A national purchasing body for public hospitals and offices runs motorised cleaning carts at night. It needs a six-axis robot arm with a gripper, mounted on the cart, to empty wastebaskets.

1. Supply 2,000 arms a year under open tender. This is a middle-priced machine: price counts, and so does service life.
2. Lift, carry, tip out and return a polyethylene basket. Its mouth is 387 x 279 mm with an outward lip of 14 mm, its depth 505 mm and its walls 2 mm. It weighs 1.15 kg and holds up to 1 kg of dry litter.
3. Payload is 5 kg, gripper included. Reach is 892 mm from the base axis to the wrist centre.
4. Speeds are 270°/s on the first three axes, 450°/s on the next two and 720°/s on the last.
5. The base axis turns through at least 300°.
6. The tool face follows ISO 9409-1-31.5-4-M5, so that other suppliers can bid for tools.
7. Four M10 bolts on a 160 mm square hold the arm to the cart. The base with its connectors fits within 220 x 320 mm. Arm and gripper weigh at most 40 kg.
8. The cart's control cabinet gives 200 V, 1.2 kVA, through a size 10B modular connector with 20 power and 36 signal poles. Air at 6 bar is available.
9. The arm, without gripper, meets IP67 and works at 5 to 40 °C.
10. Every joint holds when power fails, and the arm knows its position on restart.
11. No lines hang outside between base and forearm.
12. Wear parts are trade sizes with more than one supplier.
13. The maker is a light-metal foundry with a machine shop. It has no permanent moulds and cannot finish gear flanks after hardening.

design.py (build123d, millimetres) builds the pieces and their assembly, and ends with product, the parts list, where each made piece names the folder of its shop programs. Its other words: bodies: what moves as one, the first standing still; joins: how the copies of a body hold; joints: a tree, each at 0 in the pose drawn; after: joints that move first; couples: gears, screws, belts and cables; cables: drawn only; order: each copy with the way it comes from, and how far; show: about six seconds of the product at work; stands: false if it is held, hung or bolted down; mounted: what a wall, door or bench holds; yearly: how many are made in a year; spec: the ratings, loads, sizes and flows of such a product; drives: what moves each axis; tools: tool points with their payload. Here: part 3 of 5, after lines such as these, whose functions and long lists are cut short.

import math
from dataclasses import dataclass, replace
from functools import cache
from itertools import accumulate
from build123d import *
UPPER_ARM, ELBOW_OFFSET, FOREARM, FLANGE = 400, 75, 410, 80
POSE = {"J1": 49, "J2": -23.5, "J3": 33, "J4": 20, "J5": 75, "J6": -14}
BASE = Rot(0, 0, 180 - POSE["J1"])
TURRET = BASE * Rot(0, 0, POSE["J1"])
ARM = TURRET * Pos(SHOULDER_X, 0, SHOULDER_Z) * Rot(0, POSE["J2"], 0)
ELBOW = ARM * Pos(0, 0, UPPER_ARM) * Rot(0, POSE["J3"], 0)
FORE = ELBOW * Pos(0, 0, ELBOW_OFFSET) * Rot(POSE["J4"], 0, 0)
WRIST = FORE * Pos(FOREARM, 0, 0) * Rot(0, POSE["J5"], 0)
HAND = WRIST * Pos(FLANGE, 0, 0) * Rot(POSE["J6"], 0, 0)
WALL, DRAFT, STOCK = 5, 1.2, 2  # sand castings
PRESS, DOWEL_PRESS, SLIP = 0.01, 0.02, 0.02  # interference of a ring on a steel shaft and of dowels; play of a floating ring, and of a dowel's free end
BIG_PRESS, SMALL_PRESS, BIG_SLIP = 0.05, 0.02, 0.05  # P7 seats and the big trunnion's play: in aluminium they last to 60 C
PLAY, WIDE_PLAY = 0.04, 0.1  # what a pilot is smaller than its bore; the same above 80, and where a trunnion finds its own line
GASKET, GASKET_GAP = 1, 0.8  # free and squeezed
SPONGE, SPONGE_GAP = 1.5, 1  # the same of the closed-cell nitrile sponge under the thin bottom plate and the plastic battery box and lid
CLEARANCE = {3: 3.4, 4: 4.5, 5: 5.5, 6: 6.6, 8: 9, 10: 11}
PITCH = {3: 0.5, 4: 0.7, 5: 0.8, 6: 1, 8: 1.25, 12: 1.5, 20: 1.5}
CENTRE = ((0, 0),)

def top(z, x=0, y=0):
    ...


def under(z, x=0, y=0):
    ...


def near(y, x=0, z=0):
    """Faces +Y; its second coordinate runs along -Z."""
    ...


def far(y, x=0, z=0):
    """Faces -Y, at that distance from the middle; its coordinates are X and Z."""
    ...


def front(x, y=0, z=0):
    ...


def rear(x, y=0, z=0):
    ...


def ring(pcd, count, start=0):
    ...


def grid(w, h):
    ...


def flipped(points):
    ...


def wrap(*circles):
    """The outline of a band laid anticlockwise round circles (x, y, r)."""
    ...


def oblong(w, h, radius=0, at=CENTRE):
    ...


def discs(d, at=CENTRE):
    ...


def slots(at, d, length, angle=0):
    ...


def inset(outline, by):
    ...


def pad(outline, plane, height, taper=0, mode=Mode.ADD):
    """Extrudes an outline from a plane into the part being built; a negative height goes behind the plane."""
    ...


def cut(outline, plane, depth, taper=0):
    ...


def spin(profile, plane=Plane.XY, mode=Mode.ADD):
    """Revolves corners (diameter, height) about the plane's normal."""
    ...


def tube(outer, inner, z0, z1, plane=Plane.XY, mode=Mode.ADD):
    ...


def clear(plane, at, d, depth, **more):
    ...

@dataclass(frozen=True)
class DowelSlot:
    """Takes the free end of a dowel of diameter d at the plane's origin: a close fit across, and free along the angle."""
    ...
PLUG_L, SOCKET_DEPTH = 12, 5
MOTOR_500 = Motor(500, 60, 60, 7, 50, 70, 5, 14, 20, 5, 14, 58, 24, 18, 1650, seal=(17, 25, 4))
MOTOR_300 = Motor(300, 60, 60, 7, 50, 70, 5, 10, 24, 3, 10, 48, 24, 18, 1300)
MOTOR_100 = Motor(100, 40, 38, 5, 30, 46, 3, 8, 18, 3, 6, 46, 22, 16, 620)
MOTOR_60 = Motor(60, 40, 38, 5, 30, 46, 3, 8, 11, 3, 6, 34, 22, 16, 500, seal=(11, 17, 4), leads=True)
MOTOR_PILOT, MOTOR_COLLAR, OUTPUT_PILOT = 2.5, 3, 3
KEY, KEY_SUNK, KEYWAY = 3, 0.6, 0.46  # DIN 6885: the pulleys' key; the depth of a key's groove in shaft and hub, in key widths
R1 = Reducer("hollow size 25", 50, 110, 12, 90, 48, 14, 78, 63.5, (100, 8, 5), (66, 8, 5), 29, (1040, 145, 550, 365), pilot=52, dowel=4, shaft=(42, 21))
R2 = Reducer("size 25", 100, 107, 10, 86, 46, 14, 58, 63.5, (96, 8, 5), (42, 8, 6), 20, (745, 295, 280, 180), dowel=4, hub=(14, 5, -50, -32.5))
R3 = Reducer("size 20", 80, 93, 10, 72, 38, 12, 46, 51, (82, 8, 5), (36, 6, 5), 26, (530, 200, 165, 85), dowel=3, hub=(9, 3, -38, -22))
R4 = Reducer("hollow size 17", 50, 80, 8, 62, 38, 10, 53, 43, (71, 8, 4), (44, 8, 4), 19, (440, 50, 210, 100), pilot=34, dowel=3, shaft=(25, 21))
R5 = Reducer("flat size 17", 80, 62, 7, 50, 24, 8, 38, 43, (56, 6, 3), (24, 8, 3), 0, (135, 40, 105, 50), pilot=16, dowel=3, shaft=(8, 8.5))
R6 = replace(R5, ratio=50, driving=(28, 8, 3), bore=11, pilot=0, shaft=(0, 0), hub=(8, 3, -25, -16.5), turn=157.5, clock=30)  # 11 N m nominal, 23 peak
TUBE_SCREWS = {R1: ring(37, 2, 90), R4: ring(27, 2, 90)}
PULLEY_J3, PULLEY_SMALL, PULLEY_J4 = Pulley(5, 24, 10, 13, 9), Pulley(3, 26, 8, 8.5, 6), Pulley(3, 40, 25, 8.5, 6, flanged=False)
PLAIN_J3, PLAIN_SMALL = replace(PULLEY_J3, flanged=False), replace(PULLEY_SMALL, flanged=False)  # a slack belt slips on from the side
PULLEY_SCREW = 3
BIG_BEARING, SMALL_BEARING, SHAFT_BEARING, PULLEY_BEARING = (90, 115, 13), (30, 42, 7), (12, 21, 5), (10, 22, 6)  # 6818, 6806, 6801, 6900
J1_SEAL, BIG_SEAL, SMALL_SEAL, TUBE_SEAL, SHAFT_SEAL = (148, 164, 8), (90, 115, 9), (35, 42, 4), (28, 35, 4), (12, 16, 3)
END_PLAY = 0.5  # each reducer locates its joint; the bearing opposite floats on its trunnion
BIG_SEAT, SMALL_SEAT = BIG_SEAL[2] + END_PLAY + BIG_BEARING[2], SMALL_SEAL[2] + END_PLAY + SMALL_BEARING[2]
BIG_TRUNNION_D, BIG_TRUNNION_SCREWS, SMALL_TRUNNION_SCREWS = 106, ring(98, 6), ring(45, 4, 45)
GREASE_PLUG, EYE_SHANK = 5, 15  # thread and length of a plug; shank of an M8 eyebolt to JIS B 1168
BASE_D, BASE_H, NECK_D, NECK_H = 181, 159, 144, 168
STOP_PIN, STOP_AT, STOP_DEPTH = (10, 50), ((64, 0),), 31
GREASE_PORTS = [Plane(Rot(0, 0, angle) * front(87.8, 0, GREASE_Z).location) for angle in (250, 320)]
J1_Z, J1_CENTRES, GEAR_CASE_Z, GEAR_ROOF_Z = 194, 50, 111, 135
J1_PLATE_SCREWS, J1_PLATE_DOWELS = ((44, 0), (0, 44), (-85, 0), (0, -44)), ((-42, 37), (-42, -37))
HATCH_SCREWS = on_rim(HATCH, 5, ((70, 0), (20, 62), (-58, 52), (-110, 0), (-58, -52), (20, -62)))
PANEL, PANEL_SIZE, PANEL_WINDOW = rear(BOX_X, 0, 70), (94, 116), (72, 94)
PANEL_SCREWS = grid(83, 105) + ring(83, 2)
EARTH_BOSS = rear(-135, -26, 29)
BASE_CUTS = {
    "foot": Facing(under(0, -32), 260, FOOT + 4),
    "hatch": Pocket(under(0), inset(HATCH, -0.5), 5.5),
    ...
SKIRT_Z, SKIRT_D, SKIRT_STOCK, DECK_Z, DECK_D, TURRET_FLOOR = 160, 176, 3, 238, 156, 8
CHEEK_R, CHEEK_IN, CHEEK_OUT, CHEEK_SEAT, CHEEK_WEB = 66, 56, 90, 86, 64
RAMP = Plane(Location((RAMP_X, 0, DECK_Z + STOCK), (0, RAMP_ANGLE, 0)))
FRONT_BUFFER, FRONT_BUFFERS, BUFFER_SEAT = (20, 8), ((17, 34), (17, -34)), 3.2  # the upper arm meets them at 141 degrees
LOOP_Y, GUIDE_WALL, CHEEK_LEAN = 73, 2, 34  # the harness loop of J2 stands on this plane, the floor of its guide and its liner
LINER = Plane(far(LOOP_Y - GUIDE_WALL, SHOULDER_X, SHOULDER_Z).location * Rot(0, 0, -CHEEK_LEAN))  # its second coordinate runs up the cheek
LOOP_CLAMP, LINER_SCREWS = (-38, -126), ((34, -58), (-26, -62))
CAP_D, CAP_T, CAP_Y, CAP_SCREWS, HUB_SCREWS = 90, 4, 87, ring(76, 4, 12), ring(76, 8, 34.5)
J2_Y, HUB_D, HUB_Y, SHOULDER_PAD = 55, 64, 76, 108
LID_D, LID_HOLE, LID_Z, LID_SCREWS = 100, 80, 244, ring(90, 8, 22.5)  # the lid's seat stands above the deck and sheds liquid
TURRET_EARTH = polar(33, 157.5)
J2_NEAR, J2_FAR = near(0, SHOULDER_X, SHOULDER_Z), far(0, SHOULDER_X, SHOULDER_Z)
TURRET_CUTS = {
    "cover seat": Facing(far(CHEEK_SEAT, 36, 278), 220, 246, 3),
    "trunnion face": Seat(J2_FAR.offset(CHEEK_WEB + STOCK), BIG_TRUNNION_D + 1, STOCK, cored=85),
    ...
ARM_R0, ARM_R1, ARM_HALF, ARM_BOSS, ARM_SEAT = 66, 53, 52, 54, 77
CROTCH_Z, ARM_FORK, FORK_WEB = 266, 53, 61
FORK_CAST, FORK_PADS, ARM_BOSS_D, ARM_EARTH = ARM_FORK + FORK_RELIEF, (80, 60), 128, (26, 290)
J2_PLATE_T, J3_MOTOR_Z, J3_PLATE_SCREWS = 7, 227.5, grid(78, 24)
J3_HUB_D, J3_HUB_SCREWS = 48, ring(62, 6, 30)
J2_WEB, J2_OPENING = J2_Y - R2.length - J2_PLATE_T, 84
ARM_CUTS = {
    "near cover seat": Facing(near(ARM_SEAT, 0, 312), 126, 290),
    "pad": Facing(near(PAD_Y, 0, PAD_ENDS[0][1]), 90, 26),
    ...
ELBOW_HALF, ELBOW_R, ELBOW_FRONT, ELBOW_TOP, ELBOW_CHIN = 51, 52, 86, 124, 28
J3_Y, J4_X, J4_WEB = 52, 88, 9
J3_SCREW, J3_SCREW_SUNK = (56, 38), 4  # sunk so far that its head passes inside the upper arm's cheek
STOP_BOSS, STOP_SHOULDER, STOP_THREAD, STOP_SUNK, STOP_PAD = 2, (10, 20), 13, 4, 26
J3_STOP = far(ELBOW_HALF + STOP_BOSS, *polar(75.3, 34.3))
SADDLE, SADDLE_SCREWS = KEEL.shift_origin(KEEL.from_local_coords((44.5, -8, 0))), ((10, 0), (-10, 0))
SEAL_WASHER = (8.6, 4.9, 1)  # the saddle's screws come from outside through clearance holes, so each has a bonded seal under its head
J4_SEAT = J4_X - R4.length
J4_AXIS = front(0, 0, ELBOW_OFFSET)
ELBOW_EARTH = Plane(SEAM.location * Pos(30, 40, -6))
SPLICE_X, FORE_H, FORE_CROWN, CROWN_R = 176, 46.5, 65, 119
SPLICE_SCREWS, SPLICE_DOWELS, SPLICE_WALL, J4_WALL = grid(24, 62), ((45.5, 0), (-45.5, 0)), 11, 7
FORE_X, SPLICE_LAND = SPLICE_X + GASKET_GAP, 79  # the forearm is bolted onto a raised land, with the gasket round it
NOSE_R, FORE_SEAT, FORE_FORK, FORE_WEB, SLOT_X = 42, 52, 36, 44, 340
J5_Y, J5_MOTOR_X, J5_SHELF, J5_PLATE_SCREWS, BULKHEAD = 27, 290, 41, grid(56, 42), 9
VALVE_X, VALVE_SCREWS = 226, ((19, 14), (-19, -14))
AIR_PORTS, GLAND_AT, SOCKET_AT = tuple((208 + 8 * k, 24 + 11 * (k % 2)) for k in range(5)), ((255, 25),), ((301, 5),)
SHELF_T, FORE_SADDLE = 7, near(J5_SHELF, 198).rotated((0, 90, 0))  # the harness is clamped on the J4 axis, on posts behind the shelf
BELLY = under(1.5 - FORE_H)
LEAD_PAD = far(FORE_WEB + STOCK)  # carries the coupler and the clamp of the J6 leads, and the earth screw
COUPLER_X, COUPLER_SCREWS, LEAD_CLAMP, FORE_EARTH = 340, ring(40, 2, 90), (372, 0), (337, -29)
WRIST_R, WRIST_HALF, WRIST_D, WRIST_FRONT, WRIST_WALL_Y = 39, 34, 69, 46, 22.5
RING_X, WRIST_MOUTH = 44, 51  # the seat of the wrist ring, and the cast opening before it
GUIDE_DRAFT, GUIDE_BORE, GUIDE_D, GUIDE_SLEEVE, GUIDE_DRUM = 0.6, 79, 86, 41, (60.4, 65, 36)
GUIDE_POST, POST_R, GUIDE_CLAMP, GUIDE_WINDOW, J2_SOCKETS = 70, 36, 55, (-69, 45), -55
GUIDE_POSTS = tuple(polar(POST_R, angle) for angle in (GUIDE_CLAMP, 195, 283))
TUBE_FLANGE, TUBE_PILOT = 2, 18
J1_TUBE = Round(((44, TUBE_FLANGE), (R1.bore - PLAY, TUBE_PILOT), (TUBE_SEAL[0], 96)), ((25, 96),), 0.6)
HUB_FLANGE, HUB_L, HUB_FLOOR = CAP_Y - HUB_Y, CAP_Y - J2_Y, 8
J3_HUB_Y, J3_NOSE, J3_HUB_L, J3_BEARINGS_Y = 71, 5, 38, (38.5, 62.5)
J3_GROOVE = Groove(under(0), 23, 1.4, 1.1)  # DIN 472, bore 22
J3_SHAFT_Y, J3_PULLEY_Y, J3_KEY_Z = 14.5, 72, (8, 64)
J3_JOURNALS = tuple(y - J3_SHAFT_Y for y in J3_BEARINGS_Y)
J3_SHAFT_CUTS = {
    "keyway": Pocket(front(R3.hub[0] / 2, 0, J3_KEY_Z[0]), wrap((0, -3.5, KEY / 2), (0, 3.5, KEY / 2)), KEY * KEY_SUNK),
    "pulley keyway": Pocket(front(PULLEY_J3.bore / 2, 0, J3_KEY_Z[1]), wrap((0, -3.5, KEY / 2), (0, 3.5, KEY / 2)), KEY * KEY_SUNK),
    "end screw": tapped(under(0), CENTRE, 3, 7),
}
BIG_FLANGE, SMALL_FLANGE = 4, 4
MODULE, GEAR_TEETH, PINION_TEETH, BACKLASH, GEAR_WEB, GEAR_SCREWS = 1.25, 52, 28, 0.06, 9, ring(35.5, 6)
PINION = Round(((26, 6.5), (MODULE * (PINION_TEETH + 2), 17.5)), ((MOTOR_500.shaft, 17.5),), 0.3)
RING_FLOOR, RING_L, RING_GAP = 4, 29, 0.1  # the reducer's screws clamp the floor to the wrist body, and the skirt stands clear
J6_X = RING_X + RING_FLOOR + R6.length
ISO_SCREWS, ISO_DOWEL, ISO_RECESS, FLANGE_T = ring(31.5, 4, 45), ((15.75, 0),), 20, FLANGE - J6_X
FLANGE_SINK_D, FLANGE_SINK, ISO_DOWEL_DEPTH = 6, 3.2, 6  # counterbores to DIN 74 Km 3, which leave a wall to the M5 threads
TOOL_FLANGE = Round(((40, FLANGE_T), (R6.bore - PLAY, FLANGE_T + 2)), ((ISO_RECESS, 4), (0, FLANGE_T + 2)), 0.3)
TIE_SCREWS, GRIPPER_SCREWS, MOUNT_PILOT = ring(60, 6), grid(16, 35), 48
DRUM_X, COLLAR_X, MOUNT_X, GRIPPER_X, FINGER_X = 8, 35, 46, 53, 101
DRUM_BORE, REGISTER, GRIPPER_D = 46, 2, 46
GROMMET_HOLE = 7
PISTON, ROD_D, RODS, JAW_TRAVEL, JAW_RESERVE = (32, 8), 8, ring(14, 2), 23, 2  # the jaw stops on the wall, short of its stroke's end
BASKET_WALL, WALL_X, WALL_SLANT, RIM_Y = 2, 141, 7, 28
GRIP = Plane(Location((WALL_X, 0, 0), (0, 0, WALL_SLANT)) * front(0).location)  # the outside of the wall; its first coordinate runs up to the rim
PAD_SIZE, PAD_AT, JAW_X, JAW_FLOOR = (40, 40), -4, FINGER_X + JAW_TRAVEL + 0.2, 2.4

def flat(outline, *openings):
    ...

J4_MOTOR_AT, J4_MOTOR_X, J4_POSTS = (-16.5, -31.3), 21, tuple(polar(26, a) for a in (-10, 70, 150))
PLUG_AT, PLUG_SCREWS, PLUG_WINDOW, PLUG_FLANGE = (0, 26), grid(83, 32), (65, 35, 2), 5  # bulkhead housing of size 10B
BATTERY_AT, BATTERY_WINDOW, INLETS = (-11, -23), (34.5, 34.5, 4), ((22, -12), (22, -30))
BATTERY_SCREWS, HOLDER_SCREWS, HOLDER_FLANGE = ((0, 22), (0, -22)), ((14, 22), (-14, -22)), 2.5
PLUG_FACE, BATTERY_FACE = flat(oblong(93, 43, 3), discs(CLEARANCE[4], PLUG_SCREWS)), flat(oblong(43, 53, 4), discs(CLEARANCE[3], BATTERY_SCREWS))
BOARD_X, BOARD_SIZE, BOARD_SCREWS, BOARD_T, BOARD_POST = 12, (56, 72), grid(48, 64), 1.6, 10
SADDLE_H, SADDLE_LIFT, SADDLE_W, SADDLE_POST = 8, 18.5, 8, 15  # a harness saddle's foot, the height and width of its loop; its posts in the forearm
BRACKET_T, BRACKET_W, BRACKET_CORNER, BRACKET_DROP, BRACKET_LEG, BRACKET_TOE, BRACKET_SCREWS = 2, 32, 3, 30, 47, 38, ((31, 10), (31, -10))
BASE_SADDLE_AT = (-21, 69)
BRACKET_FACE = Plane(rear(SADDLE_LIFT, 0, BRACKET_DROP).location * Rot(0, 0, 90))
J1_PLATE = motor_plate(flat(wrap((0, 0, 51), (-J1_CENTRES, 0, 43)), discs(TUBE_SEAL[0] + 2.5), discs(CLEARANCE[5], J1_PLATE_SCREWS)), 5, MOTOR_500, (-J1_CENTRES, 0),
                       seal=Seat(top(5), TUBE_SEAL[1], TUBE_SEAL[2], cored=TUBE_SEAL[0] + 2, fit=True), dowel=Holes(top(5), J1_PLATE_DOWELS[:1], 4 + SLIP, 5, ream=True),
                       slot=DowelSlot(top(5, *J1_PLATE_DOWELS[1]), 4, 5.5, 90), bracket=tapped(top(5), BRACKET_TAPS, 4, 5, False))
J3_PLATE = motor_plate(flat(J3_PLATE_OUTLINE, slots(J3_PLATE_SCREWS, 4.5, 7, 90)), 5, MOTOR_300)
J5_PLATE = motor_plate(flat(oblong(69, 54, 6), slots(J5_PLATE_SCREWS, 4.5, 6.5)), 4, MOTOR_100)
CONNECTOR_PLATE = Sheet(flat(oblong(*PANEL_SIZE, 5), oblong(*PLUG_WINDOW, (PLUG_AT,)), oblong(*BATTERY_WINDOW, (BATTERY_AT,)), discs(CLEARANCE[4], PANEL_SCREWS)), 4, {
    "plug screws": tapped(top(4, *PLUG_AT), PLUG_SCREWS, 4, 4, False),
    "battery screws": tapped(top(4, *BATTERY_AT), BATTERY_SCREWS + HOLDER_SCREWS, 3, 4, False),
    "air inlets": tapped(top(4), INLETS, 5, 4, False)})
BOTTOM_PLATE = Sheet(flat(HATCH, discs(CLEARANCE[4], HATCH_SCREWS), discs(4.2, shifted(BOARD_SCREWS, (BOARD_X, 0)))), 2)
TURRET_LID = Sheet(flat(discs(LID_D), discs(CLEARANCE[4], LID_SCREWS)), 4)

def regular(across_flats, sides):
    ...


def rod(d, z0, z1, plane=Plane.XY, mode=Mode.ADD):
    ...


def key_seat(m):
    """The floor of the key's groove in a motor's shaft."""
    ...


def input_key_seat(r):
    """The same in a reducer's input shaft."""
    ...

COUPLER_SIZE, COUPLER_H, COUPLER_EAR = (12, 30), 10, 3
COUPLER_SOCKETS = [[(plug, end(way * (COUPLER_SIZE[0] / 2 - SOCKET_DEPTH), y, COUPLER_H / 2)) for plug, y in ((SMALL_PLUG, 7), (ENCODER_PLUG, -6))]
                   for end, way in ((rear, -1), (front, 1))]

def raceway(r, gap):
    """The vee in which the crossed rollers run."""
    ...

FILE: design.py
def make_flexspline(r):
    """The thin toothed cup on its output flange, which is ordered with a radial slot for the dowel."""
    floor, brim = -r.bearing - 2, 3 - r.length
    with BuildPart() as part:
        spin(((r.bore, floor - 1), (r.gear - 1.2, floor - 1), (r.gear - 1.2, brim), (r.gear, brim), (r.gear, floor), (r.output, floor), *raceway(r, 0), (r.output, 0), (r.bore, 0)))
        if r.pilot:
            tube(r.pilot - PLAY, r.bore, 0, OUTPUT_PILOT)
        cut(discs(r.driving[2], r.taps), top(0), r.bearing + 1)
        DowelSlot(top(0, *r.pin[0]), r.dowel, 5, r.pin_angle).apply()
        if r in TUBE_SCREWS:
            cut(discs(3, TUBE_SCREWS[r]), top(OUTPUT_PILOT), 8)
    return part.part


def keyed_bore(bore, key):
    reach = bore / 2 + KEYWAY * key
    return discs(bore) + oblong(reach, key, 0, ((reach / 2, 0),))


def make_wave_generator(r):
    back = -r.length
    d, behind = r.shaft
    bore, key, z0, z1 = r.hub
    with BuildPart() as part:
        rod(r.gear - 1.3, back + 3, back + r.gear / 6)
        if bore:
            rod(bore + 2 * key + 2, z0, z1)
            cut(keyed_bore(bore, key), top(z1), z1 - z0)
        else:
            rod(d - 0.01, back - behind, -r.bearing - 4)
        if r in TUBE_SCREWS:
            rod(r.bore, back - behind, 0, mode=Mode.SUBTRACT)
        if r is R1:
            pad(discs(3, GEAR_SCREWS), top(back - behind), 9, mode=Mode.SUBTRACT)
        elif d:
            pad(slots(CENTRE, KEY, 6, 90), input_key_seat(r), KEY, mode=Mode.SUBTRACT)
    return part.part


def make_pulley(p):
    """Toothed pulley with a keyway on +X and tapped holes for its set screws."""
    with BuildPart() as part:
        pad(flat(discs(p.od), discs(0.6 * p.pitch, ring(p.od - 0.2 * p.pitch, p.teeth))), top(0), p.width)
        for z in (0, p.width - 1) * p.flanged:
            rod(p.od + 4, z, z + 1)
        cut(keyed_bore(p.bore, KEY), top(p.width), p.width)
        for tip in p.screws:
            rod(PULLEY_SCREW, -1, p.od, tip, Mode.SUBTRACT)
    return part.part


def make_belt(a, b, to):
    """Round pulley a at the origin and pulley b at the point to."""
    with BuildPart() as part:
        back = 0.35 * a.pitch
        pad(flat(wrap((0, 0, a.od / 2 + back), (*to, b.od / 2 + back)), wrap((0, 0, a.od / 2), (*to, b.od / 2))), top((a.width - a.belt) / 2), a.belt)
    return part.part


def make_key(width, length):
    with BuildPart() as part:
        pad(slots(CENTRE, width, length, 90), top(0), width)
    return part.part


def make_sleeve(outer, inner, length):
    """Washers, spacers, pins and cells."""
    with BuildPart() as part:
        tube(outer, inner, 0, length)
    return part.part


def make_circlip():
    with BuildPart() as part:
        pad(flat(discs(J3_GROOVE.d), discs(18), oblong(10, 4, 0, ((10, 0),))), top(0), 1)
    return part.part


def make_bearing_ring(size, outer):
    bore, od, width = size
    land = bore + 0.32 * (od - bore) + 0.06 * outer
    groove = [(land, 0), (land, 0.25 * width), (land + 0.4 * width, 0.5 * width), (land, 0.75 * width), (land, width)]
    with BuildPart() as part:
        spin([(od, 0), (od, width), *groove[::-1]] if outer else [(bore, width), (bore, 0), *groove])
    return part.part


def make_lip_seal(size):
    shaft, od, width = size
    t = min(1.2, (od - shaft) / 5.8)
    with BuildPart() as part:
        spin(((od - 2 * t, 0), (od + 0.2, 0), (od + 0.2, width), (shaft + 1.7 * t, width), (shaft - 0.6 * t, t), (shaft + 1.3 * t, t / 2), (shaft + 3 * t, width - t), (od - 2 * t, width - t)))
    return part.part


HEADS = {"ISO4762": {3: 5.5, 4: 7, 5: 8.5, 6: 10}, "ISO7380": {3: 5.7, 4: 7.6}}
SOCKETS = {3: 2.5, 4: 3, 5: 4, 6: 5}


def make_screw(d, length, standard="ISO4762"):
    with BuildPart() as part:
        shank = [(0, -length), (d - PITCH[d], -length), (d, PITCH[d] / 2 - length)]
        if standard == "ISO4762":
            head = [(d, 0), (HEADS[standard][d], 0), (HEADS[standard][d], 0.9 * d), (HEADS[standard][d] - 0.2 * d, d), (0, d)]
        elif standard == "ISO7380":
            head = [(d, 0), (HEADS[standard][d], 0), (HEADS[standard][d], 0.1 * d), (1.55 * d, 0.36 * d), (0.9 * d, 0.55 * d), (0, 0.55 * d)]
        elif standard == "ISO10642":
            head = [(d, -0.62 * d), (2.24 * d, 0), (0, 0)]
        else:
            head = [(d, 0), (0, 0)]
        spin(shank + head)
        cut(regular(SOCKETS[d] - {"ISO4762": 0, "ISO4026": 1}.get(standard, 0.5), 6), top(head[-1][1]), 0.45 * d)
    return part.part


def make_stop_screw():
    """ISO 7379 10 x 20, M8."""
    d, length = STOP_SHOULDER
    with BuildPart() as part:
        spin(((0, -STOP_THREAD), (8, -STOP_THREAD), (8, 0), (d - SLIP, 0), (d - SLIP, length), (16, length), (16, length + 6.3), (14.6, length + 7), (0, length + 7)))
        cut(regular(5, 6), top(length + 7), 4.2)
    return part.part


def make_post(d, length):
    """Hexagon standoff with a stud below and a tapped hole above."""
    with BuildPart() as part:
        pad(regular(HEADS["ISO4762"][d], 6), top(0), length)
        rod(d, -6, 0)
        cut(discs(d), top(length), 10)
    return part.part


def make_eyebolt():
    """JIS B 1168 M8."""
    with BuildPart() as part:
        spin(((0, -EYE_SHANK), (8, -EYE_SHANK), (8, 0), (16, 0), (16, 3), (10, 8), (6, 15), (0, 15)))
        with Locations(far(0, 0, 27)):
            Torus(13, 3.2)
    return part.part


def make_stud_body(stud, length, d, height, bore=0):
    """A round body on a stud: buffers, grommet, gland and socket."""
    with BuildPart() as part:
        spin(((bore, -length), (stud, -length), (stud, 0), (d, 0), (d, 0.6 * height), (0.85 * d, 0.65 * height), (0.8 * d, height), (bore, height)))
    return part.part


def make_grommet(length):
    return make_stud_body(GROMMET_HOLE + 0.8, length, 9.5, 1, 4)


BARB, FITTING_H = 10, 14


def make_air_fitting(d, height, push_in=False):
    """An M5 bulkhead fitting with a barb behind its thread; in front a socket for 4 mm tube, or a cap."""
    barb = ((1.8, -BARB), (2.6, -BARB), (3.2, -7.5), (2.7, -7.5), (2.7, -4.5))
    mouth = ((4, height), (4, 3), (1.8, 3)) if push_in else ((0, height), (0, 1), (1.8, 1))
    with BuildPart() as part:
        spin((*barb, (5, -4.5), (5, 0), (d, 0), (d, 0.6 * height), (0.85 * d, 0.65 * height), (0.8 * d, height), *mouth))
    return part.part


ELBOW_REACH, GRIPPER_AIR = 13, [Plane(Rot(0, 0, 30) * front(GRIPPER_D / 2, 0, z).location) for z in (6, 14)]


def make_air_elbow():
    with BuildPart() as part:
        spin(((0, -4), (5, -4), (5, 0), (7.5, 0), (7.5, 9), (0, 9)))
        rod(7, 0, ELBOW_REACH, front(0, 0, 5))
        rod(2.5, -4, 6, mode=Mode.SUBTRACT)
        rod(4, -1.5, ELBOW_REACH, front(0, 0, 5), Mode.SUBTRACT)
    return part.part


CLIP_BORE, CLIP_REACH, CLIP_LIFT = 20, 17, 12.5


def make_harness_clip():
    """A loop along Y beside a screwed tab."""
    with BuildPart() as part:
        pad(oblong(CLIP_REACH + 5, 10, 4), top(0, CLIP_REACH / 2 - 2.5), 2)
        tube(CLIP_BORE + 3, CLIP_BORE, -4, 4, far(0, CLIP_REACH, CLIP_LIFT))
        cut(discs(CLEARANCE[4]), top(2), 2)
    return part.part


BAND, LEAD_D, CLAMP_WALL, CLAMP_FOOT = (9, 33.5), 3.6, 1.2, 2.5
BAND_R = (GUIDE_DRUM[1] + BAND[0]) / 2


def make_wire_saddle(size, screw=0):
    """A locking frame that grips lines along Y, with a countersunk hole in its foot and one for the driver above it."""
    w, h = size
    with BuildPart() as part:
        pad(oblong(w + 2 * CLAMP_WALL, 9), top(0, screw), CLAMP_FOOT + h + CLAMP_WALL)
        pad(oblong(w, 9), top(CLAMP_FOOT, screw), h, mode=Mode.SUBTRACT)
        rod(6.9, CLAMP_FOOT, CLAMP_FOOT + h + CLAMP_WALL, mode=Mode.SUBTRACT)
        clear(top(CLAMP_FOOT), CENTRE, 3, CLAMP_FOOT, cone=6.8).apply()
    return part.part


CORE_D, BUNDLE_D = 14, 20  # the saddles close to these, a little tighter than the forearm's lines and the whole harness


def make_harness_saddle(bore, facing):
    """A loop along X (front) or Y (far) on a foot that is screwed from below."""
    with BuildPart() as part:
        pad(flat(oblong(30, 10, 4), discs(4, SADDLE_SCREWS)), top(0), SADDLE_H)
        tube(BUNDLE_D + 3, bore, -SADDLE_W / 2, SADDLE_W / 2, facing(0, 0, SADDLE_LIFT))
    return part.part


# The J1 loop runs from the base saddle round the front of the barrel, down to the rim of the hatch and up into the cable tube. Its lines lie loose and
# greased, with no tie up to the turret's band saddle, so that each twists by itself over that whole length; both saddles are closed with J1 at zero
J1_WAY, BUSH_L, SLEEVE_WALL, SLEEVE_CUFF = 23, 8, 0.5, 12  # the bore of sleeve, bushes and liner; a bush's shank; the sleeve's wall, and half of its cuff
TUBE_LINER = (J1_TUBE.inside[0][0] - 0.2, J1_WAY, J1_TUBE.length - 2 * BUSH_L - END_PLAY)  # shut in between the bushes
J1_LOOP_START = Vector(*BASE_SADDLE_AT, GEAR_CASE_Z - J1_PLATE.thickness - BRACKET_DROP)
J1_LOOP = ((50, 48, 60), (68, -22, 29), (30, -52, 28), (-5, -18, 63), (0, 0, 99))  # where its arcs end


def make_tube_bush():
    """Lines a mouth of the J1 cable tube."""
    bore = J1_TUBE.inside[0][0]
    with BuildPart() as part:
        spin(((J1_WAY, -BUSH_L), (bore - 0.5, -BUSH_L), (bore + BIG_PRESS, 1 - BUSH_L), (bore + BIG_PRESS, 0), (bore + 3, 0), (bore + 3, 2), (J1_WAY, 2)))
        fillet(part.edges().group_by(Axis.Z)[-1].sort_by(SortBy.LENGTH)[0], 1.8)
    return part.part


def j1_loop():
    """The loop's centre line in the base, arc by arc."""
    point, ahead, arcs = J1_LOOP_START + (SLEEVE_CUFF, 0, 0), (1, 0, 0), []
    for end in J1_LOOP:
        arcs.append(Edge.make_tangent_arc(point, ahead, end))
        point, ahead = end, arcs[-1] % 1
    return arcs


def make_j1_loop_sleeve():
    """Keeps the loop's lines off the casting. The saddle pinches a waist into its cuff, and its other end is free."""
    arcs, wall = j1_loop(), 2 * SLEEVE_WALL
    cuff = [(J1_WAY + wall, -SLEEVE_CUFF), (BUNDLE_D, -SADDLE_W / 2), (BUNDLE_D, SADDLE_W / 2), (J1_WAY + wall, SLEEVE_CUFF)]
    with BuildPart() as part:
        sweep((front(*arcs[0] @ 0) * flat(discs(J1_WAY + wall), discs(J1_WAY))).faces(), Wire(arcs))
        spin(cuff + [(d - wall, x) for d, x in cuff[::-1]], front(*J1_LOOP_START))
    return part.part


def make_harness_connector():
    with BuildPart() as part:
        pad(PLUG_FACE, top(0), PLUG_FLANGE)
        pad(oblong(57, 34, 3), top(0), -12)
        pad(oblong(73, 42, 4), top(0), 29)
        cut(flat(oblong(66, 35, 2), oblong(4, 4, 0, ((8, 17),))), top(29), 20)
    return part.part


CELLS, CELL_D, CELL_L, CELL_PROUD = grid(15.4, 15.4), 14.5, 50.5, 10
CELL_FLOOR = HOLDER_FLANGE + CELL_PROUD - CELL_L


def make_battery_box():
    with BuildPart() as part:
        pad(BATTERY_FACE, top(0), HOLDER_FLANGE)
        pad(oblong(34, 34, 5), top(0), CELL_FLOOR - 3)
        pad(discs(CELL_D + 0.3, CELLS), top(CELL_FLOOR), CELL_L, mode=Mode.SUBTRACT)
        clear(top(HOLDER_FLANGE), HOLDER_SCREWS, 3, HOLDER_FLANGE, cone=6.8).apply()
    return part.part


def make_battery_lid():
    """Hollow, so that the cells stand out of their holder far enough to be gripped."""
    with BuildPart() as part:
        pad(BATTERY_FACE, top(0), 3)
        pad(oblong(36, 36, 6), top(0), CELL_PROUD + 2)
        pad(oblong(32, 32, 4), top(0), CELL_PROUD, mode=Mode.SUBTRACT)
        pad(discs(9, CELLS), top(CELL_PROUD), -SPONGE_GAP)
    return part.part


def make_valve_block():
    with BuildPart() as part:
        pad(flat(oblong(46, 36, 2), discs(CLEARANCE[3], VALVE_SCREWS)), top(0), 15)
        cut(oblong(46, 1), top(15), 7)
    return part.part


GRIPPER_L, PISTON_HOME = FINGER_X - GRIPPER_X, 7.5


def make_gripper_body():
    """Round twin-rod air cylinder. One port leads behind the piston, the other through a gallery in front of it."""
    far_end = PISTON_HOME + PISTON[1] + JAW_TRAVEL + JAW_RESERVE
    with BuildPart() as part:
        rod(GRIPPER_D, 0, GRIPPER_L)
        chamfer(part.edges().filter_by(GeomType.CIRCLE), 1)
        rod(PISTON[0], PISTON_HOME, far_end, mode=Mode.SUBTRACT)
        rod(PISTON[0] - 6, PISTON_HOME - 2.6, far_end + 2.6, mode=Mode.SUBTRACT)
        cut(discs(ROD_D + PLAY, RODS), top(GRIPPER_L), GRIPPER_L - far_end)
        cut(discs(4, GRIPPER_SCREWS), top(GRIPPER_L), 7.5)
        pad(discs(4, GRIPPER_SCREWS), top(0), 9, mode=Mode.SUBTRACT)
        cut(discs(4, ((0, 17), (0, 26))), front(GRIPPER_D / 2), 2)
        for port, z in zip(GRIPPER_AIR, (PISTON_HOME - 1.5, far_end + 1.5)):
            cut(discs(5), port, 4.8)
            cut(discs(2), port.offset(-3).shift_origin((*tuple(port.offset(-3).origin)[:2], z)), 9)
        rod(2.4, GRIPPER_AIR[1].origin.Z, far_end + 3, top(0, *tuple(GRIPPER_AIR[1].offset(-4.2).origin)[:2]), Mode.SUBTRACT)
    return part.part


def make_gripper_jaw():
    """The piston with its two rods."""
    back = PISTON_HOME + JAW_TRAVEL
    with BuildPart() as part:
        rod(PISTON[0] - PLAY, back, back + PISTON[1])
        pad(discs(ROD_D, RODS), top(back), JAW_X - GRIPPER_X - back)
        cut(discs(4, RODS), top(JAW_X - GRIPPER_X), 9)
    return part.part


BASKET_SIZE, BASKET_DEPTH, BASKET_LIP, BASKET_TAPER, BASKET_ASIDE = (387, 279), 505, (14, 3), 4, -6


def make_wastebasket():
    """41 quart basket: its mouth toward +Z, the top of one end wall's outside at the origin."""
    mouth, rim = oblong(*BASKET_SIZE, 70), top(0, BASKET_SIZE[0] / 2 - BASKET_LIP[0])
    with BuildPart() as part:
        pad(mouth, rim, -BASKET_LIP[1])
        pad(inset(mouth, BASKET_LIP[0]), rim, -BASKET_DEPTH, BASKET_TAPER)
        cut(inset(mouth, BASKET_LIP[0] + BASKET_WALL), rim, BASKET_DEPTH - BASKET_WALL, BASKET_TAPER)
    return part.part


# ---------------------------------------------------------------- every copy's place, in the order of assembly
COPIES, JOINS, SCREWS = {}, [], {}


def at(frame, plane):
    return frame * plane.location


def spot(place, *point):
    return [round(v, 4) for v in (place * Pos(*point)).position]


def heading(place, *way):
    return [round(v, 6) for v in (place * Pos(*way)).position - place.position]


def put(piece, body, *places):
    """Lists copies of a piece on a body, and gives their names."""
    copies = COPIES.setdefault(piece, [])
    names = [f"{piece}-{len(copies) + k + 1}" for k in range(len(places))]
    copies += [(name, body, place) for name, place in zip(names, places)]
    return names


def on_body(name):
    return [copy for copies in COPIES.values() for copy, body, _ in copies if body == name]


def enter(copies, place, travel):
    """The copies come in along the Z of that place; from behind it if travel is negative."""
    return {"put": copies, "from": heading(place, 0, 0, math.copysign(1, travel)), "travel": abs(travel)}


def fit(piece, body, place, travel, points=CENTRE, join=None):
    copies = put(piece, body, *[place * Pos(*p) for p in points])
    JOINS.extend([copy, *join] for copy in copies if join)
    return enter(copies, place, travel)


def bolt(body, place, points, d, length, standard="ISO4762", travel=30):
    piece = {"ISO4762": "Screw", "ISO7380": "Button screw", "ISO10642": "Countersunk screw", "ISO4026": "Set screw"}[standard] + f" M{d}x{length}"
    SCREWS[piece] = (d, length, standard)
    return fit(piece, body, place, length + travel, points)


def group(name, place, travel, *steps):
    return {"group": name, "steps": list(steps)}, enter(["@" + name], place, travel)


def closed_by(piece, seal, body, place, points, d, length, flange, standard="ISO4762", seal_place=None, free=GASKET, gap=GASKET_GAP):
    """A gasket, the cover on it and its screws."""
    return (fit(seal, body, (seal_place or place) * Pos(0, 0, (gap - free) / 2), -30 if seal_place else 30),
            fit(piece, body, place * Pos(0, 0, gap), 60),
            bolt(body, place * Pos(0, 0, gap + flange), points, d, length, standard))


def servo(joint, travel, turn=0):
    """A motor, and the key in its shaft."""
    m, body, place, sockets = SERVOS[joint]
    copies = [put(f"{part} {m.watts} W", body, place * Rot(0, 0, sockets))[0] for part in ("Stator", "Brake", "Encoder")]
    if m.seal:
        copies += put(f"Oil seal {m.watts} W", body, at(place, under(MOTOR_PILOT)))
    return group(f"{joint} keyed motor", place, travel,
                 enter(copies + put(f"Rotor {m.watts} W", f"{joint} rotor", place * Rot(0, 0, turn)), place, 10),
                 fit(f"Key {m.key}x{m.key_length}", f"{joint} rotor", at(place * Rot(0, 0, turn), key_seat(m)), 20))


def plug_places(joint):
    """Where the harness's two plugs for a motor sit."""
    m, _, place, sockets = SERVOS[joint]
    return [at(COUPLER, floor) for _, floor in COUPLER_SOCKETS[0]] if m.leads else [at(place * Rot(0, 0, sockets), floor) for _, floor in m.sockets]


def plug_in(joint, *way_out):
    """The two plugs of the motor that was fitted last; way_out: further moves, in a plug's own frame."""
    m, body = SERVOS[joint][:2]
    plugs = [put(plug.name, body, place)[0] for (plug, _), place in zip(m.sockets, plug_places(joint))]
    JOINS.extend([plug, COPIES[f"{part} {m.watts} W"][-1][0], "snap"] for plug, part in zip(plugs, ("Brake", "Encoder")))
    return {"put": plugs, "path": [heading(plug_places(joint)[0], *move) for move in ((0, 0, SOCKET_DEPTH + 0.2), *way_out)]}


def strain_wave(joint, housing, output, drive, travel):
    """housing and output: (body, place); drive: the body of the wave generator."""
    copies = [put(f"{joint} {part}", *housing)[0] for part in ("circular spline", "roller ring", "output seal")]
    return enter(copies + put(f"{joint} flexspline", *output) + put(f"{joint} wave generator", drive, housing[1]), housing[1], travel)


def bearing(name, place, travel, inner, outer):
    """inner and outer: the ring's body and, unless it floats, the copy that it is joined to and how."""
    rings = [put(f"Bearing {name} {side} ring", body, place)[0] for side, (body, *_) in (("inner", inner), ("outer", outer))]
    JOINS.extend([copy, *join] for copy, (_, *join) in zip(rings, (inner, outer)) if join)
    return enter(rings, place, travel)


def pulley(piece, p, body, place, travel):
    return fit(piece, body, place, travel), *[bolt(body, at(place, tip.offset(PULLEY_SCREW)), CENTRE, PULLEY_SCREW, PULLEY_SCREW, "ISO4026") for tip in p.screws]


def end_screw(washer, thickness, body, place, d, length, travel=60):
    return fit(washer, body, place, travel), bolt(body, place * Pos(0, 0, thickness), CENTRE, d, length, travel=travel)


def earth(body, travel=60):
    return end_screw("Earth lug", 1, body, LUGS[body], 4, 8, travel)


def wire_saddle(piece, body, place, length):
    return fit(piece, body, place, 50), bolt(body, lift(place, CLAMP_FOOT), CENTRE, 3, length, "ISO10642", 50)


def lift(place, by):
    return place * Pos(0, 0, by)


J1_MOTOR = at(BASE, top(GEAR_CASE_Z - J1_PLATE.thickness, -J1_CENTRES))
J1_PINION = J1_MOTOR * Rot(0, 0, 180 / PINION_TEETH)
J1_GEAR = at(BASE, top(J1_Z - R1.length - R1.shaft[1] - GEAR_WEB))
J2_MOTOR, J3_MOTOR = at(ARM, near(J2_WEB)), at(ARM, near(FORK_WEB, 0, J3_MOTOR_Z))
J3_AXIS, J3_INPUT = at(ARM, near(0, 0, UPPER_ARM)), at(ARM, near(J3_SHAFT_Y, 0, UPPER_ARM))
J4_PLACE, J4_PULLEY_X = at(ELBOW, J4_AXIS), J4_SEAT - R4.shaft[1]
J4_MOTOR = J4_PLACE * Pos(*J4_MOTOR_AT, J4_MOTOR_X)
J5_MOTOR, J5_AXIS, J5_PULLEY_Y = at(FORE, near(J5_SHELF, J5_MOTOR_X)), at(FORE, near(0, FOREARM)), J5_Y + R5.length + 1
J5_UNIT, J6_MOTOR, GRIPPER = at(J5_AXIS, under(J5_Y)), at(WRIST, front(RING_X)), at(HAND, front(GRIPPER_X))
PANEL_FACE = lift(at(BASE, PANEL), GASKET_GAP + CONNECTOR_PLATE.thickness)
BATTERY = PANEL_FACE * Pos(*BATTERY_AT, SPONGE_GAP)
LUGS = {
    "base": at(BASE, EARTH_BOSS.offset(-1.5)), "turret": at(TURRET, top(J1_Z + TURRET_FLOOR, *TURRET_EARTH)), "upper arm": at(ARM, far(FORK_WEB, *ARM_EARTH)),
    "elbow": at(ELBOW, ELBOW_EARTH), "forearm": at(FORE, LEAD_PAD) * Pos(*FORE_EARTH),
}
GUIDE, COUPLER, J3_KEYED = at(ARM, far(LOOP_Y - GUIDE_WALL)), at(FORE, LEAD_PAD) * Pos(COUPLER_X, 0), J3_INPUT * Rot(0, 0, POSE["J3"])
HATCH_Z = BASE_CUTS["hatch"].depth - SPONGE_GAP - BOTTOM_PLATE.thickness
BASKET = at(at(HAND, GRIP), Plane((RIM_Y, BASKET_ASIDE, 0), (0, 0, 1), (1, 0, 0))) * Rot(0, BASKET_TAPER, 0)
SADDLE_PLACE = at(at(ELBOW, SADDLE), under(-WALL))
BRACKET, TUBE_TOP = at(BASE, under(GEAR_CASE_Z - J1_PLATE.thickness, *BASE_SADDLE_AT)) * Rot(0, 0, 90), J1_Z + OUTPUT_PILOT + TUBE_FLANGE
BASE_CLAMP, FORE_CLAMP = at(BRACKET, BRACKET_FACE), at(at(FORE, FORE_SADDLE), under(-SHELF_T - SADDLE_POST))
LOOP_START = at(TURRET, LINER) * Pos(*LOOP_CLAMP, GUIDE_WALL) * Rot(0, 0, CHEEK_LEAN)
HALF_TURN = Rot(0, 0, 180)
DRUM_PLACE, GRIPPER_PORTS = at(HAND, front(DRUM_X)) * Rot(0, 0, -60), [at(GRIPPER, port) * HALF_TURN for port in GRIPPER_AIR]
SERVOS = {  # motor, body, place, and the way that its sockets face
    "J1": (MOTOR_500, "base", J1_MOTOR, -90), "J2": (MOTOR_500, "upper arm", J2_MOTOR, -J2_SOCKETS), "J3": (MOTOR_300, "upper arm", J3_MOTOR, 90),
    "J4": (MOTOR_100, "elbow", J4_MOTOR, -90), "J5": (MOTOR_100, "forearm", J5_MOTOR, 180), "J6": (MOTOR_60, "wrist", J6_MOTOR, 180),
}

# Screws and grease plugs go in with locking compound, which also seals the through holes, and the bearings' outer rings with retaining compound.
# Reducer and motor flanges, hubs, trunnions, the J1 motor plate and the shoulder cap lie on liquid gasket. None of these is drawn
# J1, J2 and J6 are regreased through their plugs and J3 through its end cap; the reducers of J4 and J5 are closed and greased for life.
# The harness is drawn through each joint from below, one plug after the other, and the clips and saddles open to take it. The crimped contacts of the
# tool socket and of the J3 power plug are pushed into their housings afterwards. The harness has no step of its own
ORDER = [
    # J1
    fit("Base", "base", BASE, 10),
    fit("J1 seal ring", "base", at(BASE, top(BASE_H)), 30, join=("Base-1", "press")),
    *group("J1 reducer", BASE, 90,
           strain_wave("J1", ("base", at(BASE, top(J1_Z))), ("turret", at(TURRET, top(J1_Z))), "J1 input", 10),
           fit("J1 gear", "J1 input", J1_GEAR, -30),
           bolt("J1 input", at(J1_GEAR, under(0)), GEAR_SCREWS, 3, 16)),
    bolt("base", at(BASE, top(J1_Z - R1.length + R1.flange)), R1.holes, 5, 20),
    fit("Dowel 4x12", "base", at(BASE, top(GEAR_CASE_Z - 4)), -130, J1_PLATE_DOWELS, ("Base-1", "press")),
    *group("J1 motor", BASE, -160,
           *servo("J1", -40, 180 / PINION_TEETH),
           fit("J1 motor plate", "base", J1_MOTOR * Pos(J1_CENTRES, 0), 30),
           fit("Seal 28", "base", at(BASE, under(GEAR_CASE_Z)), -20, join=("J1 motor plate-1", "press")),
           bolt("base", at(J1_MOTOR, under(-MOTOR_500.flange)), MOTOR_500.holes, 5, 12),
           fit("J1 pinion", "J1 rotor", lift(J1_PINION, MOTOR_COLLAR), 30),
           *end_screw("End washer 18", 1.5, "J1 rotor", lift(J1_PINION, MOTOR_COLLAR + PINION.length), 4, 10)),
    bolt("base", at(BASE, under(GEAR_CASE_Z - J1_PLATE.thickness)), J1_PLATE_SCREWS, 5, 16, travel=110),
    plug_in("J1", (0, -50, 0)),
    fit("Stop pin", "base", at(BASE, top(BASE_H - STOP_DEPTH)), 60, STOP_AT, ("Base-1", "press")),
    *[fit("Grease plug", "base", at(BASE, port), 20) for port in GREASE_PORTS],
    *group("turret", TURRET, 60,
           fit("Turret", "turret", TURRET, 10),
           fit("Seal 148", "turret", at(TURRET, top(SKIRT_Z)), -20, join=("Turret-1", "press"))),
    fit("Dowel 4x12", "turret", at(TURRET, top(J1_Z - 4.5)), 60, R1.pin, ("Turret-1", "press")),
    bolt("turret", at(TURRET, top(J1_Z + TURRET_FLOOR)), R1.taps, 5, 20),
    fit("J1 cable tube", "turret", at(TURRET, under(TUBE_TOP)), -140),
    bolt("turret", at(TURRET, top(TUBE_TOP)), TUBE_SCREWS[R1], 3, 8),
    fit("Tube bush", "turret", at(TURRET, top(TUBE_TOP)), 60, join=("J1 cable tube-1", "press")),
    fit("Tube liner", "turret", at(TURRET, top(TUBE_TOP - (J1_TUBE.length + TUBE_LINER[2]) / 2)), -200),
    fit("Tube bush", "turret", at(TURRET, under(TUBE_TOP - J1_TUBE.length)), 60, join=("J1 cable tube-1", "press")),

    {"group": "base saddle", "steps": [
        fit("Saddle bracket", "base", BRACKET, 10),
        fit("Base saddle", "base", BASE_CLAMP, 20),
        bolt("base", at(BASE_CLAMP, under(-BRACKET_T)), SADDLE_SCREWS, 4, 8)]},
    {"put": ["@base saddle"], "path": [heading(BASE, *move) for move in ((0, 0, -15), (45, -35, 0), (0, 0, -100))]},
    bolt("base", lift(BRACKET, BRACKET_T), BRACKET_SCREWS, 4, 6, travel=110),
    *earth("turret"),
    *closed_by("Turret lid", "Lid gasket", "turret", at(TURRET, top(LID_Z)), LID_SCREWS, 4, 12, TURRET_LID.thickness),
    fit("J2 buffer", "turret", at(TURRET, top(DECK_Z + 1)), 30, TURRET_CUTS["buffer"].at),
    fit("J2 front buffer", "turret", at(TURRET, RAMP.offset(-BUFFER_SEAT)), 30, FRONT_BUFFERS),
    # J2
    *group("upper arm", ARM, 150,
           fit("Upper arm", "upper arm", ARM, 10),
           fit("J2 motor plate", "upper arm", J2_MOTOR, 70),
           strain_wave("J2", ("upper arm", at(ARM, near(J2_Y))), ("turret", at(TURRET, J2_NEAR.offset(J2_Y))), "J2 rotor", 70),
           bolt("upper arm", at(ARM, near(J2_Y - R2.length + R2.flange)), R2.holes, 5, 25, travel=40),
           bearing("6818", at(ARM, far(ARM_BOSS - BIG_SEAT)), 30, ("turret",), ("upper arm", "Upper arm-1", "press")),
           fit("Seal 90", "upper arm", at(ARM, far(ARM_BOSS - BIG_SEAL[2])), 20, join=("Upper arm-1", "press"))),
    *servo("J2", -130),
    bolt("upper arm", at(J2_MOTOR * Rot(0, 0, -J2_SOCKETS), under(-MOTOR_500.flange)), MOTOR_500.holes, 5, 12, travel=100),
    *end_screw("End washer 18", 1.5, "J2 rotor", at(ARM, near(J2_Y + R2.hub[3])), 4, 10, 80),
    fit("J2 hub", "turret", at(TURRET, J2_FAR.offset(-CAP_Y)), -50),
    fit("Dowel 4x12", "turret", at(TURRET, J2_NEAR.offset(J2_Y - 4.5)), 50, R2.pin, ("J2 hub-1", "press")),
    bolt("turret", at(TURRET, J2_NEAR.offset(J2_Y + HUB_FLOOR)), R2.taps, 6, 20),
    bolt("turret", at(TURRET, J2_NEAR.offset(CAP_Y - 5.5)), HUB_SCREWS, 5, 16),
    fit("Grease plug", "turret", at(TURRET, J2_NEAR.offset(J2_Y + HUB_FLOOR)), 40),
    fit("Shoulder trunnion", "turret", at(TURRET, J2_NEAR.offset(-CHEEK_WEB - BIG_FLANGE)), -70),
    bolt("turret", at(TURRET, J2_FAR.offset(CHEEK_WEB + BIG_FLANGE)), BIG_TRUNNION_SCREWS, 4, 10, "ISO7380"),
    plug_in("J2", (0, -40, 0)),
    fit("J2 loop liner", "turret", at(TURRET, LINER), 90),
    bolt("turret", at(TURRET, LINER.offset(GUIDE_WALL)), LINER_SCREWS, 3, 10, "ISO10642", 50),
    fit("Guide post", "upper arm", at(ARM, far(-J2_WEB)), 110, GUIDE_POSTS),
    fit("J2 cable guide", "upper arm", GUIDE, 90),
    bolt("upper arm", lift(GUIDE, GUIDE_WALL), GUIDE_POSTS[1:], 3, 10, "ISO10642", 50),
    *wire_saddle("Band saddle", "upper arm", GUIDE * Rot(0, 0, GUIDE_CLAMP) * Pos(POST_R, 0, GUIDE_WALL), 12),
    *wire_saddle("Band saddle", "turret", LOOP_START, 12),
    # J3
    *group("elbow", ARM, 150,
           fit("Elbow housing", "elbow", ELBOW, 10),
           fit("Harness saddle", "elbow", SADDLE_PLACE, 10) | {"from": heading(ELBOW, 0, 0, 1), "travel": 130},
           fit("Seal washer", "elbow", at(ELBOW, SADDLE), 20, SADDLE_SCREWS),
           bolt("elbow", at(ELBOW, SADDLE.offset(SEAL_WASHER[2])), SADDLE_SCREWS, 4, 12),
           strain_wave("J3", ("elbow", at(ELBOW, near(J3_Y))), ("upper arm", lift(J3_AXIS, J3_Y)), "J3 input", 50),
           bolt("elbow", at(ELBOW, near(J3_Y - R3.length + R3.flange)), R3.holes, 5, 18),
           bearing("6806", at(ELBOW, far(ELBOW_HALF - SMALL_SEAT)), 20, ("upper arm",), ("elbow", "Elbow housing-1", "press")),
           fit("Seal 35", "elbow", at(ELBOW, far(ELBOW_HALF - SMALL_SEAL[2])), 20, join=("Elbow housing-1", "press"))),
    # the hub is built up on the bench; it slides in without force, while its shaft is turned until the key finds the wave generator
    *group("J3 hub", J3_AXIS, 80,
           fit("J3 hub", "upper arm", at(J3_AXIS, under(J3_HUB_Y)), -40),
           fit("Seal 12", "upper arm", lift(J3_AXIS, J3_HUB_Y - J3_HUB_L), -20, join=("J3 hub-1", "press")),
           *group("J3 input", J3_AXIS, 80,
                  fit("J3 input shaft", "J3 input", J3_KEYED, 10),
                  *[bearing(size, lift(J3_INPUT, z), way, ("J3 input", "J3 input shaft-1", "press"), ("upper arm", "J3 hub-1", "glue"))
                    for size, z, way in zip(("6801", "6900"), J3_JOURNALS, (-50, 30))]),
           fit("Circlip", "upper arm", lift(J3_INPUT, J3_JOURNALS[1] + PULLEY_BEARING[2]), 30),
           enter(put("Key 3x10", "J3 input", *[at(J3_KEYED, J3_SHAFT_CUTS[name].plane.offset(-KEY * KEY_SUNK)) for name in ("keyway", "pulley keyway")]),
                 at(J3_KEYED, front(0)), 40)),
    fit("Dowel 3x10", "upper arm", lift(J3_AXIS, J3_Y - 4.5), 40, R3.pin, ("J3 hub-1", "press")),
    bolt("upper arm", lift(J3_AXIS, J3_HUB_Y - J3_NOSE - 6), R3.taps, 5, 16),
    bolt("upper arm", lift(J3_AXIS, J3_HUB_Y - J3_NOSE), J3_HUB_SCREWS, 5, 12),
    *end_screw("End washer 12", 1, "J3 input", at(J3_AXIS, under(J3_Y + R3.hub[2])), 3, 6, 100),
    fit("End cap", "elbow", lift(J3_AXIS, J3_Y - R3.length - 9), -100, join=("Elbow housing-1", "press")),
    fit("Trunnion", "upper arm", lift(J3_AXIS, -FORK_WEB - SMALL_FLANGE), -40),
    bolt("upper arm", at(J3_AXIS, under(-FORK_WEB - SMALL_FLANGE)), SMALL_TRUNNION_SCREWS, 4, 12),
    *pulley("J3 pulley", PLAIN_J3, "J3 input", lift(J3_AXIS, J3_PULLEY_Y) * Rot(0, 0, POSE["J3"]), 30),
    *group("J3 motor", J3_MOTOR, 120,
           fit("J3 motor plate", "upper arm", J3_MOTOR, 10),
           *servo("J3", -40),
           bolt("upper arm", at(J3_MOTOR, under(-MOTOR_300.flange)), MOTOR_300.holes, 5, 12),
           *pulley("J3 motor pulley", PULLEY_J3, "J3 rotor", lift(J3_MOTOR, J3_PULLEY_Y - FORK_WEB), 30)),
    bolt("upper arm", lift(J3_MOTOR, J3_PLATE.thickness), J3_PLATE_SCREWS, 4, 12),
    plug_in("J3", (12, 0, 0), (0, -100, 0)),
    {"put": put("J3 belt", "upper arm", lift(J3_AXIS, J3_PULLEY_Y)), "in_place": "threaded"},
    fit("Stop sleeve", "elbow", at(ELBOW, J3_STOP), 50),
    fit("Stop screw", "elbow", at(ELBOW, J3_STOP.offset(-STOP_SUNK)), 70),
    bolt("elbow", at(ELBOW, near(ELBOW_HALF - J3_SCREW_SUNK, *J3_SCREW)), CENTRE, 6, 10),
    # J4
    *group("J4 reducer", J4_PLACE, 70,
           strain_wave("J4", ("elbow", lift(J4_PLACE, J4_X)), ("forearm", at(FORE, front(J4_X))), "J4 input", 10),
           fit("Key 3x6", "J4 input", at(lift(J4_PLACE, J4_X), input_key_seat(R4)), 40),
           *pulley("J4 pulley", PULLEY_J4, "J4 input", lift(J4_PLACE, J4_PULLEY_X), -20),
           fit("J4 post", "elbow", at(J4_PLACE, under(J4_SEAT)), 40, flipped(J4_POSTS))),
    bolt("elbow", lift(J4_PLACE, J4_SEAT + R4.flange), R4.holes, 4, 16),
    *earth("elbow", 90),
    # the belt comes in on the motor's flanged pulley, and slides onto the plain one inside the posts
    *group("J4 motor", J4_PLACE, -140,
           fit("J4 motor plate", "elbow", lift(J4_PLACE, J4_MOTOR_X), 10),
           *servo("J4", -30),
           bolt("elbow", at(J4_MOTOR, under(-MOTOR_100.flange)), MOTOR_100.holes, 3, 8),
           *pulley("J4 motor pulley", PULLEY_SMALL, "J4 rotor", lift(J4_MOTOR, J4_PULLEY_X - J4_MOTOR_X), 20),
           {"put": put("J4 belt", "elbow", lift(J4_PLACE, J4_PULLEY_X)), "in_place": "threaded"}),
    bolt("elbow", at(J4_PLACE, under(J4_MOTOR_X)), flipped(J4_POSTS), 4, 10, travel=100),
    plug_in("J4", (0, -100, 0)),
    fit("Forearm extension", "forearm", FORE, 10) | {"from": heading(FORE, 1, 0, 0)},
    fit("Dowel 3x10", "forearm", at(FORE, front(J4_X - 4.5)), 100, R4.pin, ("Forearm extension-1", "press")),
    bolt("forearm", at(FORE, front(J4_X + J4_WALL)), R4.taps, 4, 16, travel=90),
    fit("J4 cable tube", "forearm", at(FORE, rear(J4_X + OUTPUT_PILOT + TUBE_FLANGE)), -170),
    bolt("forearm", at(FORE, front(J4_X + OUTPUT_PILOT + TUBE_FLANGE)), TUBE_SCREWS[R4], 3, 8, travel=90),
    fit("Dowel 5x10", "forearm", at(FORE, front(SPLICE_X - 5)), 20, SPLICE_DOWELS, ("Forearm extension-1", "press")),
    fit("Splice gasket", "forearm", at(FORE, front(SPLICE_X + (GASKET_GAP - GASKET) / 2)), 20),
    fit("Forearm", "forearm", FORE, 20) | {"from": heading(FORE, 1, 0, 0)},
    bolt("forearm", at(FORE, front(FORE_X + BULKHEAD)), SPLICE_SCREWS, 6, 20, travel=170),  # with a 300 mm hex bit, through the plugged holes
    fit("Hole plug", "forearm", at(FORE, front(SLOT_X - 6)), 120, SPLICE_SCREWS, ("Forearm-1", "press")),
    *group("forearm saddle", FORE_CLAMP, 110,
           fit("Forearm saddle", "forearm", FORE_CLAMP, 10),
           fit("Saddle post", "forearm", at(FORE_CLAMP, under(0)), 20, SADDLE_SCREWS)),
    bolt("forearm", at(FORE, FORE_SADDLE), SADDLE_SCREWS, 4, 16),
    # J5
    *group("wrist", at(FORE, front(0)), 100,
           fit("Wrist body", "wrist", WRIST, 10),
           bearing("6806", at(WRIST, far(WRIST_HALF - SMALL_SEAT)), 20, ("forearm",), ("wrist", "Wrist body-1", "press")),
           fit("Seal 35", "wrist", at(WRIST, far(WRIST_HALF - SMALL_SEAL[2])), 20, join=("Wrist body-1", "press"))),
    *group("J5 reducer", J5_AXIS, 40,
           strain_wave("J5", ("forearm", J5_UNIT), ("wrist", at(WRIST, far(-J5_Y))), "J5 input", -10),
           fit("Key 3x6", "J5 input", at(J5_UNIT, input_key_seat(R5)), 40)),
    bolt("forearm", lift(J5_AXIS, J5_Y + R5.length), R5.holes, 3, 14),
    fit("Dowel 3x10", "wrist", at(WRIST, far(-J5_Y - 4.5)), 90, R5.pin, ("Wrist body-1", "press")),
    bolt("wrist", at(WRIST, far(-WRIST_WALL_Y)), R5.taps, 3, 12, travel=80),
    fit("Trunnion", "forearm", lift(J5_AXIS, -FORE_WEB - SMALL_FLANGE), -40),
    bolt("forearm", at(J5_AXIS, under(-FORE_WEB - SMALL_FLANGE)), SMALL_TRUNNION_SCREWS, 4, 10, "ISO7380"),
    *pulley("J5 pulley", PLAIN_SMALL, "J5 input", lift(J5_AXIS, J5_PULLEY_Y), 20),
    *group("J5 motor", J5_MOTOR, 110,
           fit("J5 motor plate", "forearm", J5_MOTOR, 10),
           *servo("J5", -30),
           bolt("forearm", at(J5_MOTOR, under(-MOTOR_100.flange)), MOTOR_100.holes, 3, 8),
           *pulley("Small pulley", PULLEY_SMALL, "J5 rotor", lift(J5_MOTOR, J5_PULLEY_Y - J5_SHELF), 20)),
    bolt("forearm", lift(J5_MOTOR, J5_PLATE.thickness), J5_PLATE_SCREWS, 4, 10),
    plug_in("J5", (0, -60, 0)),
    {"put": put("J5 belt", "forearm", lift(J5_AXIS, J5_PULLEY_Y)), "in_place": "threaded"},
    # J6
    *group("J6 drive", J6_MOTOR, 90,
           fit("Wrist ring", "wrist", J6_MOTOR, 10),
           *servo("J6", -30),
           bolt("wrist", at(J6_MOTOR, under(-MOTOR_60.flange)), MOTOR_60.holes, 3, 8),
           strain_wave("J6", ("wrist", at(WRIST, front(J6_X))), ("hand", at(HAND, front(-FLANGE_T))), "J6 rotor", 40),
           *end_screw("End washer 10", 1, "J6 rotor", at(WRIST, front(J6_X + R6.hub[3])), 3, 6, 30)),
    bolt("wrist", lift(J6_MOTOR, RING_FLOOR + R6.flange), R6.holes, 3, 20),
    fit("J6 coupler", "forearm", COUPLER, 30),
    bolt("forearm", lift(COUPLER, COUPLER_EAR), COUPLER_SCREWS, 3, 8),
    *[fit(plug.name, "forearm", at(COUPLER, floor), 8, join=("J6 coupler-1", "snap")) for side in COUPLER_SOCKETS for plug, floor in side],
    *wire_saddle("Lead saddle", "forearm", at(FORE, LEAD_PAD) * Pos(*LEAD_CLAMP) * Rot(0, 0, 90), 8),
    # the flange gets its dowel on the bench, so that no pressing force goes through the J6 bearing
    *group("tool flange", at(HAND, front(0)), 20,
           fit("Tool flange", "hand", at(HAND, rear(0)) * HALF_TURN, 20),
           fit("Dowel 3x10", "hand", at(HAND, front(-FLANGE_T - 4.5)), -30, R6.pin, ("Tool flange-1", "press"))),
    bolt("hand", at(HAND, front(-FLANGE_SINK)), R6.taps, 3, 12),
    fit("Grease plug", "hand", at(HAND, front(-TOOL_FLANGE.inside[0][1])), 20),
    # air, electrics and covers
    fit("Valve block", "forearm", at(FORE, near(J5_SHELF, VALVE_X)), 30),
    bolt("forearm", at(FORE, near(J5_SHELF + 15, VALVE_X)), VALVE_SCREWS, 3, 20),
    fit("Silencer", "forearm", at(FORE, BELLY), 20, AIR_PORTS[:1]),
    fit("Capped port", "forearm", at(FORE, BELLY), 20, AIR_PORTS[1:3]),
    fit("Air fitting", "forearm", at(FORE, BELLY), 20, AIR_PORTS[3:]),
    fit("Cable gland", "forearm", at(FORE, BELLY), 20, GLAND_AT),
    fit("Tool socket", "forearm", at(FORE, BELLY), 20, SOCKET_AT),
    fit("Harness clip", "upper arm", at(ARM, far(FORK_WEB)), 40, ARM_CUTS["clips"].at),
    bolt("upper arm", at(ARM, far(FORK_WEB + 2)), ARM_CUTS["clips"].at, 4, 10),
    {"put": put("J1 loop sleeve", "base", BASE), "in_place": "threaded"},
    *earth("upper arm"), *earth("forearm"), *earth("base"),
    *closed_by("Connector plate", "Panel gasket", "base", at(BASE, PANEL), PANEL_SCREWS, 4, 10, CONNECTOR_PLATE.thickness),
    *closed_by("Harness connector", "Connector gasket", "base", PANEL_FACE * Pos(*PLUG_AT), PLUG_SCREWS, 4, 10, PLUG_FLANGE),
    fit("Air fitting", "base", PANEL_FACE, 20, INLETS),
    fit("Battery gasket", "base", lift(BATTERY, -(SPONGE_GAP + SPONGE) / 2), 30),
    fit("Battery box", "base", BATTERY, 60),
    bolt("base", lift(BATTERY, HOLDER_FLANGE), HOLDER_SCREWS, 3, 8, "ISO10642"),
    fit("Cell", "base", lift(BATTERY, CELL_FLOOR), 60, CELLS),
    *closed_by("Battery lid", "Battery gasket", "base", lift(BATTERY, HOLDER_FLANGE), BATTERY_SCREWS, 3, 14, 3, free=SPONGE, gap=SPONGE_GAP),
    fit("Bottom gasket", "base", at(BASE, top(HATCH_Z + BOTTOM_PLATE.thickness + (SPONGE_GAP - SPONGE) / 2)), -20),
    *group("bottom plate", BASE, -40,
           fit("Bottom plate", "base", at(BASE, top(HATCH_Z)), 10),
           fit("Standoff", "base", at(BASE, top(HATCH_Z, BOARD_X)), -20, BOARD_SCREWS, ("Bottom plate-1", "press")),  # self-clinching
           fit("Battery board", "base", at(BASE, top(HATCH_Z + BOARD_POST, BOARD_X)), 20),
           bolt("base", at(BASE, top(HATCH_Z + BOARD_POST + BOARD_T, BOARD_X)), BOARD_SCREWS, 3, 6)),
    bolt("base", at(BASE, under(HATCH_Z)), HATCH_SCREWS, 4, 10, "ISO7380"),
    fit("Shoulder cap", "turret", at(TURRET, J2_NEAR.offset(CAP_Y)), 20),
    bolt("turret", at(TURRET, J2_NEAR.offset(CAP_Y + CAP_T)), CAP_SCREWS, 4, 12, "ISO10642"),
